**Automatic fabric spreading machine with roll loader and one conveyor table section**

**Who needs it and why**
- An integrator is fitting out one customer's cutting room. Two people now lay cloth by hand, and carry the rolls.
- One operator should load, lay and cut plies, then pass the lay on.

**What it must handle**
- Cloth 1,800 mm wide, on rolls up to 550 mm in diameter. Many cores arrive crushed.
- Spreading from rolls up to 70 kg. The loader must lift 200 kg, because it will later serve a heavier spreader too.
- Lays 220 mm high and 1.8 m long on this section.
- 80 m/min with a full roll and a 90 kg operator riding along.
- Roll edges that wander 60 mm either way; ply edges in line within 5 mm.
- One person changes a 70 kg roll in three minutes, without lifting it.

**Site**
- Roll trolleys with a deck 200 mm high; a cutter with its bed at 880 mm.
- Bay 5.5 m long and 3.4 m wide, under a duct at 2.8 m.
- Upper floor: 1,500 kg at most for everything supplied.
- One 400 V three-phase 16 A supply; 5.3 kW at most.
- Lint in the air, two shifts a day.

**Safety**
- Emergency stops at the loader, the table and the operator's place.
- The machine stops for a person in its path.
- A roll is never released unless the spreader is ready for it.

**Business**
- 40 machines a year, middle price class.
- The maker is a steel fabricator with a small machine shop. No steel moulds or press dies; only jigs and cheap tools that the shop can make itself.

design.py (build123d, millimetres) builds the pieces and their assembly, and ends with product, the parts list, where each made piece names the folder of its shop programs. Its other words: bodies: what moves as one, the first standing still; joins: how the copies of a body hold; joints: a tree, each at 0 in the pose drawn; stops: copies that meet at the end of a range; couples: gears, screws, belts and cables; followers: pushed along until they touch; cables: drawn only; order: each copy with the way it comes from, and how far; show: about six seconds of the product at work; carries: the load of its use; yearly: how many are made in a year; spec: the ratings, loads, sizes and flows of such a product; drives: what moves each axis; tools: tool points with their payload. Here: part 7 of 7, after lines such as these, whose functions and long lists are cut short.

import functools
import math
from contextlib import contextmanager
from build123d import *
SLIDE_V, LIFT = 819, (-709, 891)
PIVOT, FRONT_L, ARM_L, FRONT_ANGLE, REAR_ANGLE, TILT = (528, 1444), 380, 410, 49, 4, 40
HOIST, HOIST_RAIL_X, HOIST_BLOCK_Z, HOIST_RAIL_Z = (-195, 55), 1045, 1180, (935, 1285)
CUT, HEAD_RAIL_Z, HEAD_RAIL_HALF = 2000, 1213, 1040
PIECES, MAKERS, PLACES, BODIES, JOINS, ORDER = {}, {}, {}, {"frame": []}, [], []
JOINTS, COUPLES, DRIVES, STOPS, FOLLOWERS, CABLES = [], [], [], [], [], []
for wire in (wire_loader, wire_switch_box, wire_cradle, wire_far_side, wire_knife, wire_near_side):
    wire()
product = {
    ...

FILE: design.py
    # Rails
    #   400 V 3~ 16 A, one supply for all, 5.3 kW at most: inlet in the cabinet's side, isolator, breaker, main contactor; earth in every mains cable
    #   400 V 3~ 8 A, carriage: from that contactor by the conductor rail under the far rail, then collector, terminals, breaker and a contactor of its own
    #     the rail's ten poles: three phases, neutral and earth; the two channels of the stop chain, out and back; "cradle open"
    #   230 V 1.3 A, carriage: one phase and the neutral, behind its contactor, for the blade's drive
    #   24 V 10 A, one supply in the cabinet and one on the carriage: coils, safety devices, sensors, lamps, fan, turning roller, controller board
    #   5 V 0.5 A, from the board's regulator: controller, displays, knobs, twist grip
    # Stops
    #   the mushrooms on cabinet, table and console lie in one chain to the cabinet's safety relay, which cuts the main contactor, and so every drive;
    #     the motors' brakes close, and nothing starts again until the green button is pressed
    #   the slow cams begin 1080 before each buffer, each with a switch of its own, and the carriage with roll and rider needs 890 and the switching time to stop; if the controller sees no fall in speed there, it trips;
    # Carriage
    #   travel motor 2.7 A and its brake: inverter with braking resistor, 10 mm cable through the second cross beam; its encoder: board, 6 mm cable through the first
    #   feed motor 1.8 A and its encoder: inverter, 11 mm hybrid cable in the cradle's loop
    #   turning roller 2.5 A at 24 V: its own drive, 6 mm cable with supply and RS-485 from the safety controller's terminals
    #   edge shift 0.5 A, hoist 0.7 A: reversing contactors, 8 mm cables through the cross beams
    #   tilt 0.7 A: reversing contactor, 8 mm cable in the cradle's loop
    #   traverse 0.7 A and its brake: inverter, which slows it at the first switch of each end; 8 mm cable in the knife's loop
    #   blade 1.3 A: brushless drive, 7 mm cable in the knife's loop, then the conductor rail in the beam
    #   end switches of hoist and edge shift: 4 mm cables into their contactors' coil circuits; the tilt's join its motor cable at the terminal box
    #   panels, twist grip and key: their plugs on the board; the board drives coils and lamps, and by RS-485 the safety controller and the drives
    #   fan 0.25 A: from the supply; it blows filtered air through the switch box
    #   earth: from the terminals to studs on the box, its lid and the near side plate
    # Loader and table
    #   lift motor 1.9 A and its brake: reversing contactor, 12 mm cable under the tread; it runs only while its selector is held
    #   three limit switches, at the floor, the waiting height and the top: in the lift's coil circuit, by conduits
    #   interlock relay: the low limit switch pulls it in, and it holds itself through the middle one's break contact, so it is out from the waiting height up
    #     its second contact feeds the lift's up coil; once it is out, the lift rises only while the dock switch and "cradle open" bridge that contact
    #   drum motor 3.5 A: reversing contactor, 11 mm cable along the table; the belt box and the table's mushroom: 8 mm cable to the cabinet
    #   earth: studs on cabinet, door and near column; the drum's cable takes it to a stud on the table
    "cables": CABLES,
    "order": ORDER,
    "carries": [{"on": ["Deck mat-1"], "newtons": 900}, {"on": ["Chequer plate-1"], "newtons": 1000}],
    "spec": {"grams": 1136000, "volts": 400, "watts": 5300},
    "show": [{"move": {"lift": LIFT[0]}, "seconds": 0.6},
             {"move": {"lift": LIFT[1]}, "seconds": 1.3},
             {"move": {"lift": 0, "knife lift": HOIST[0]}, "seconds": 0.7},
             {"move": {"travel": 2000, "cradle tilt": TILT}, "seconds": 1},
             {"move": {"travel": 0, "cradle feed": 2730, "turning roller": 3820, "edge shift": 50, "dancer": -20}, "seconds": 1.4},
             {"move": {"knife traverse": CUT, "blade": -3600}, "seconds": 0.8},
             {"move": {"table belt": 540, "knife lift": HOIST[0] + 60, "edge shift": 0, "dancer": 0}, "seconds": 0.6}],
}
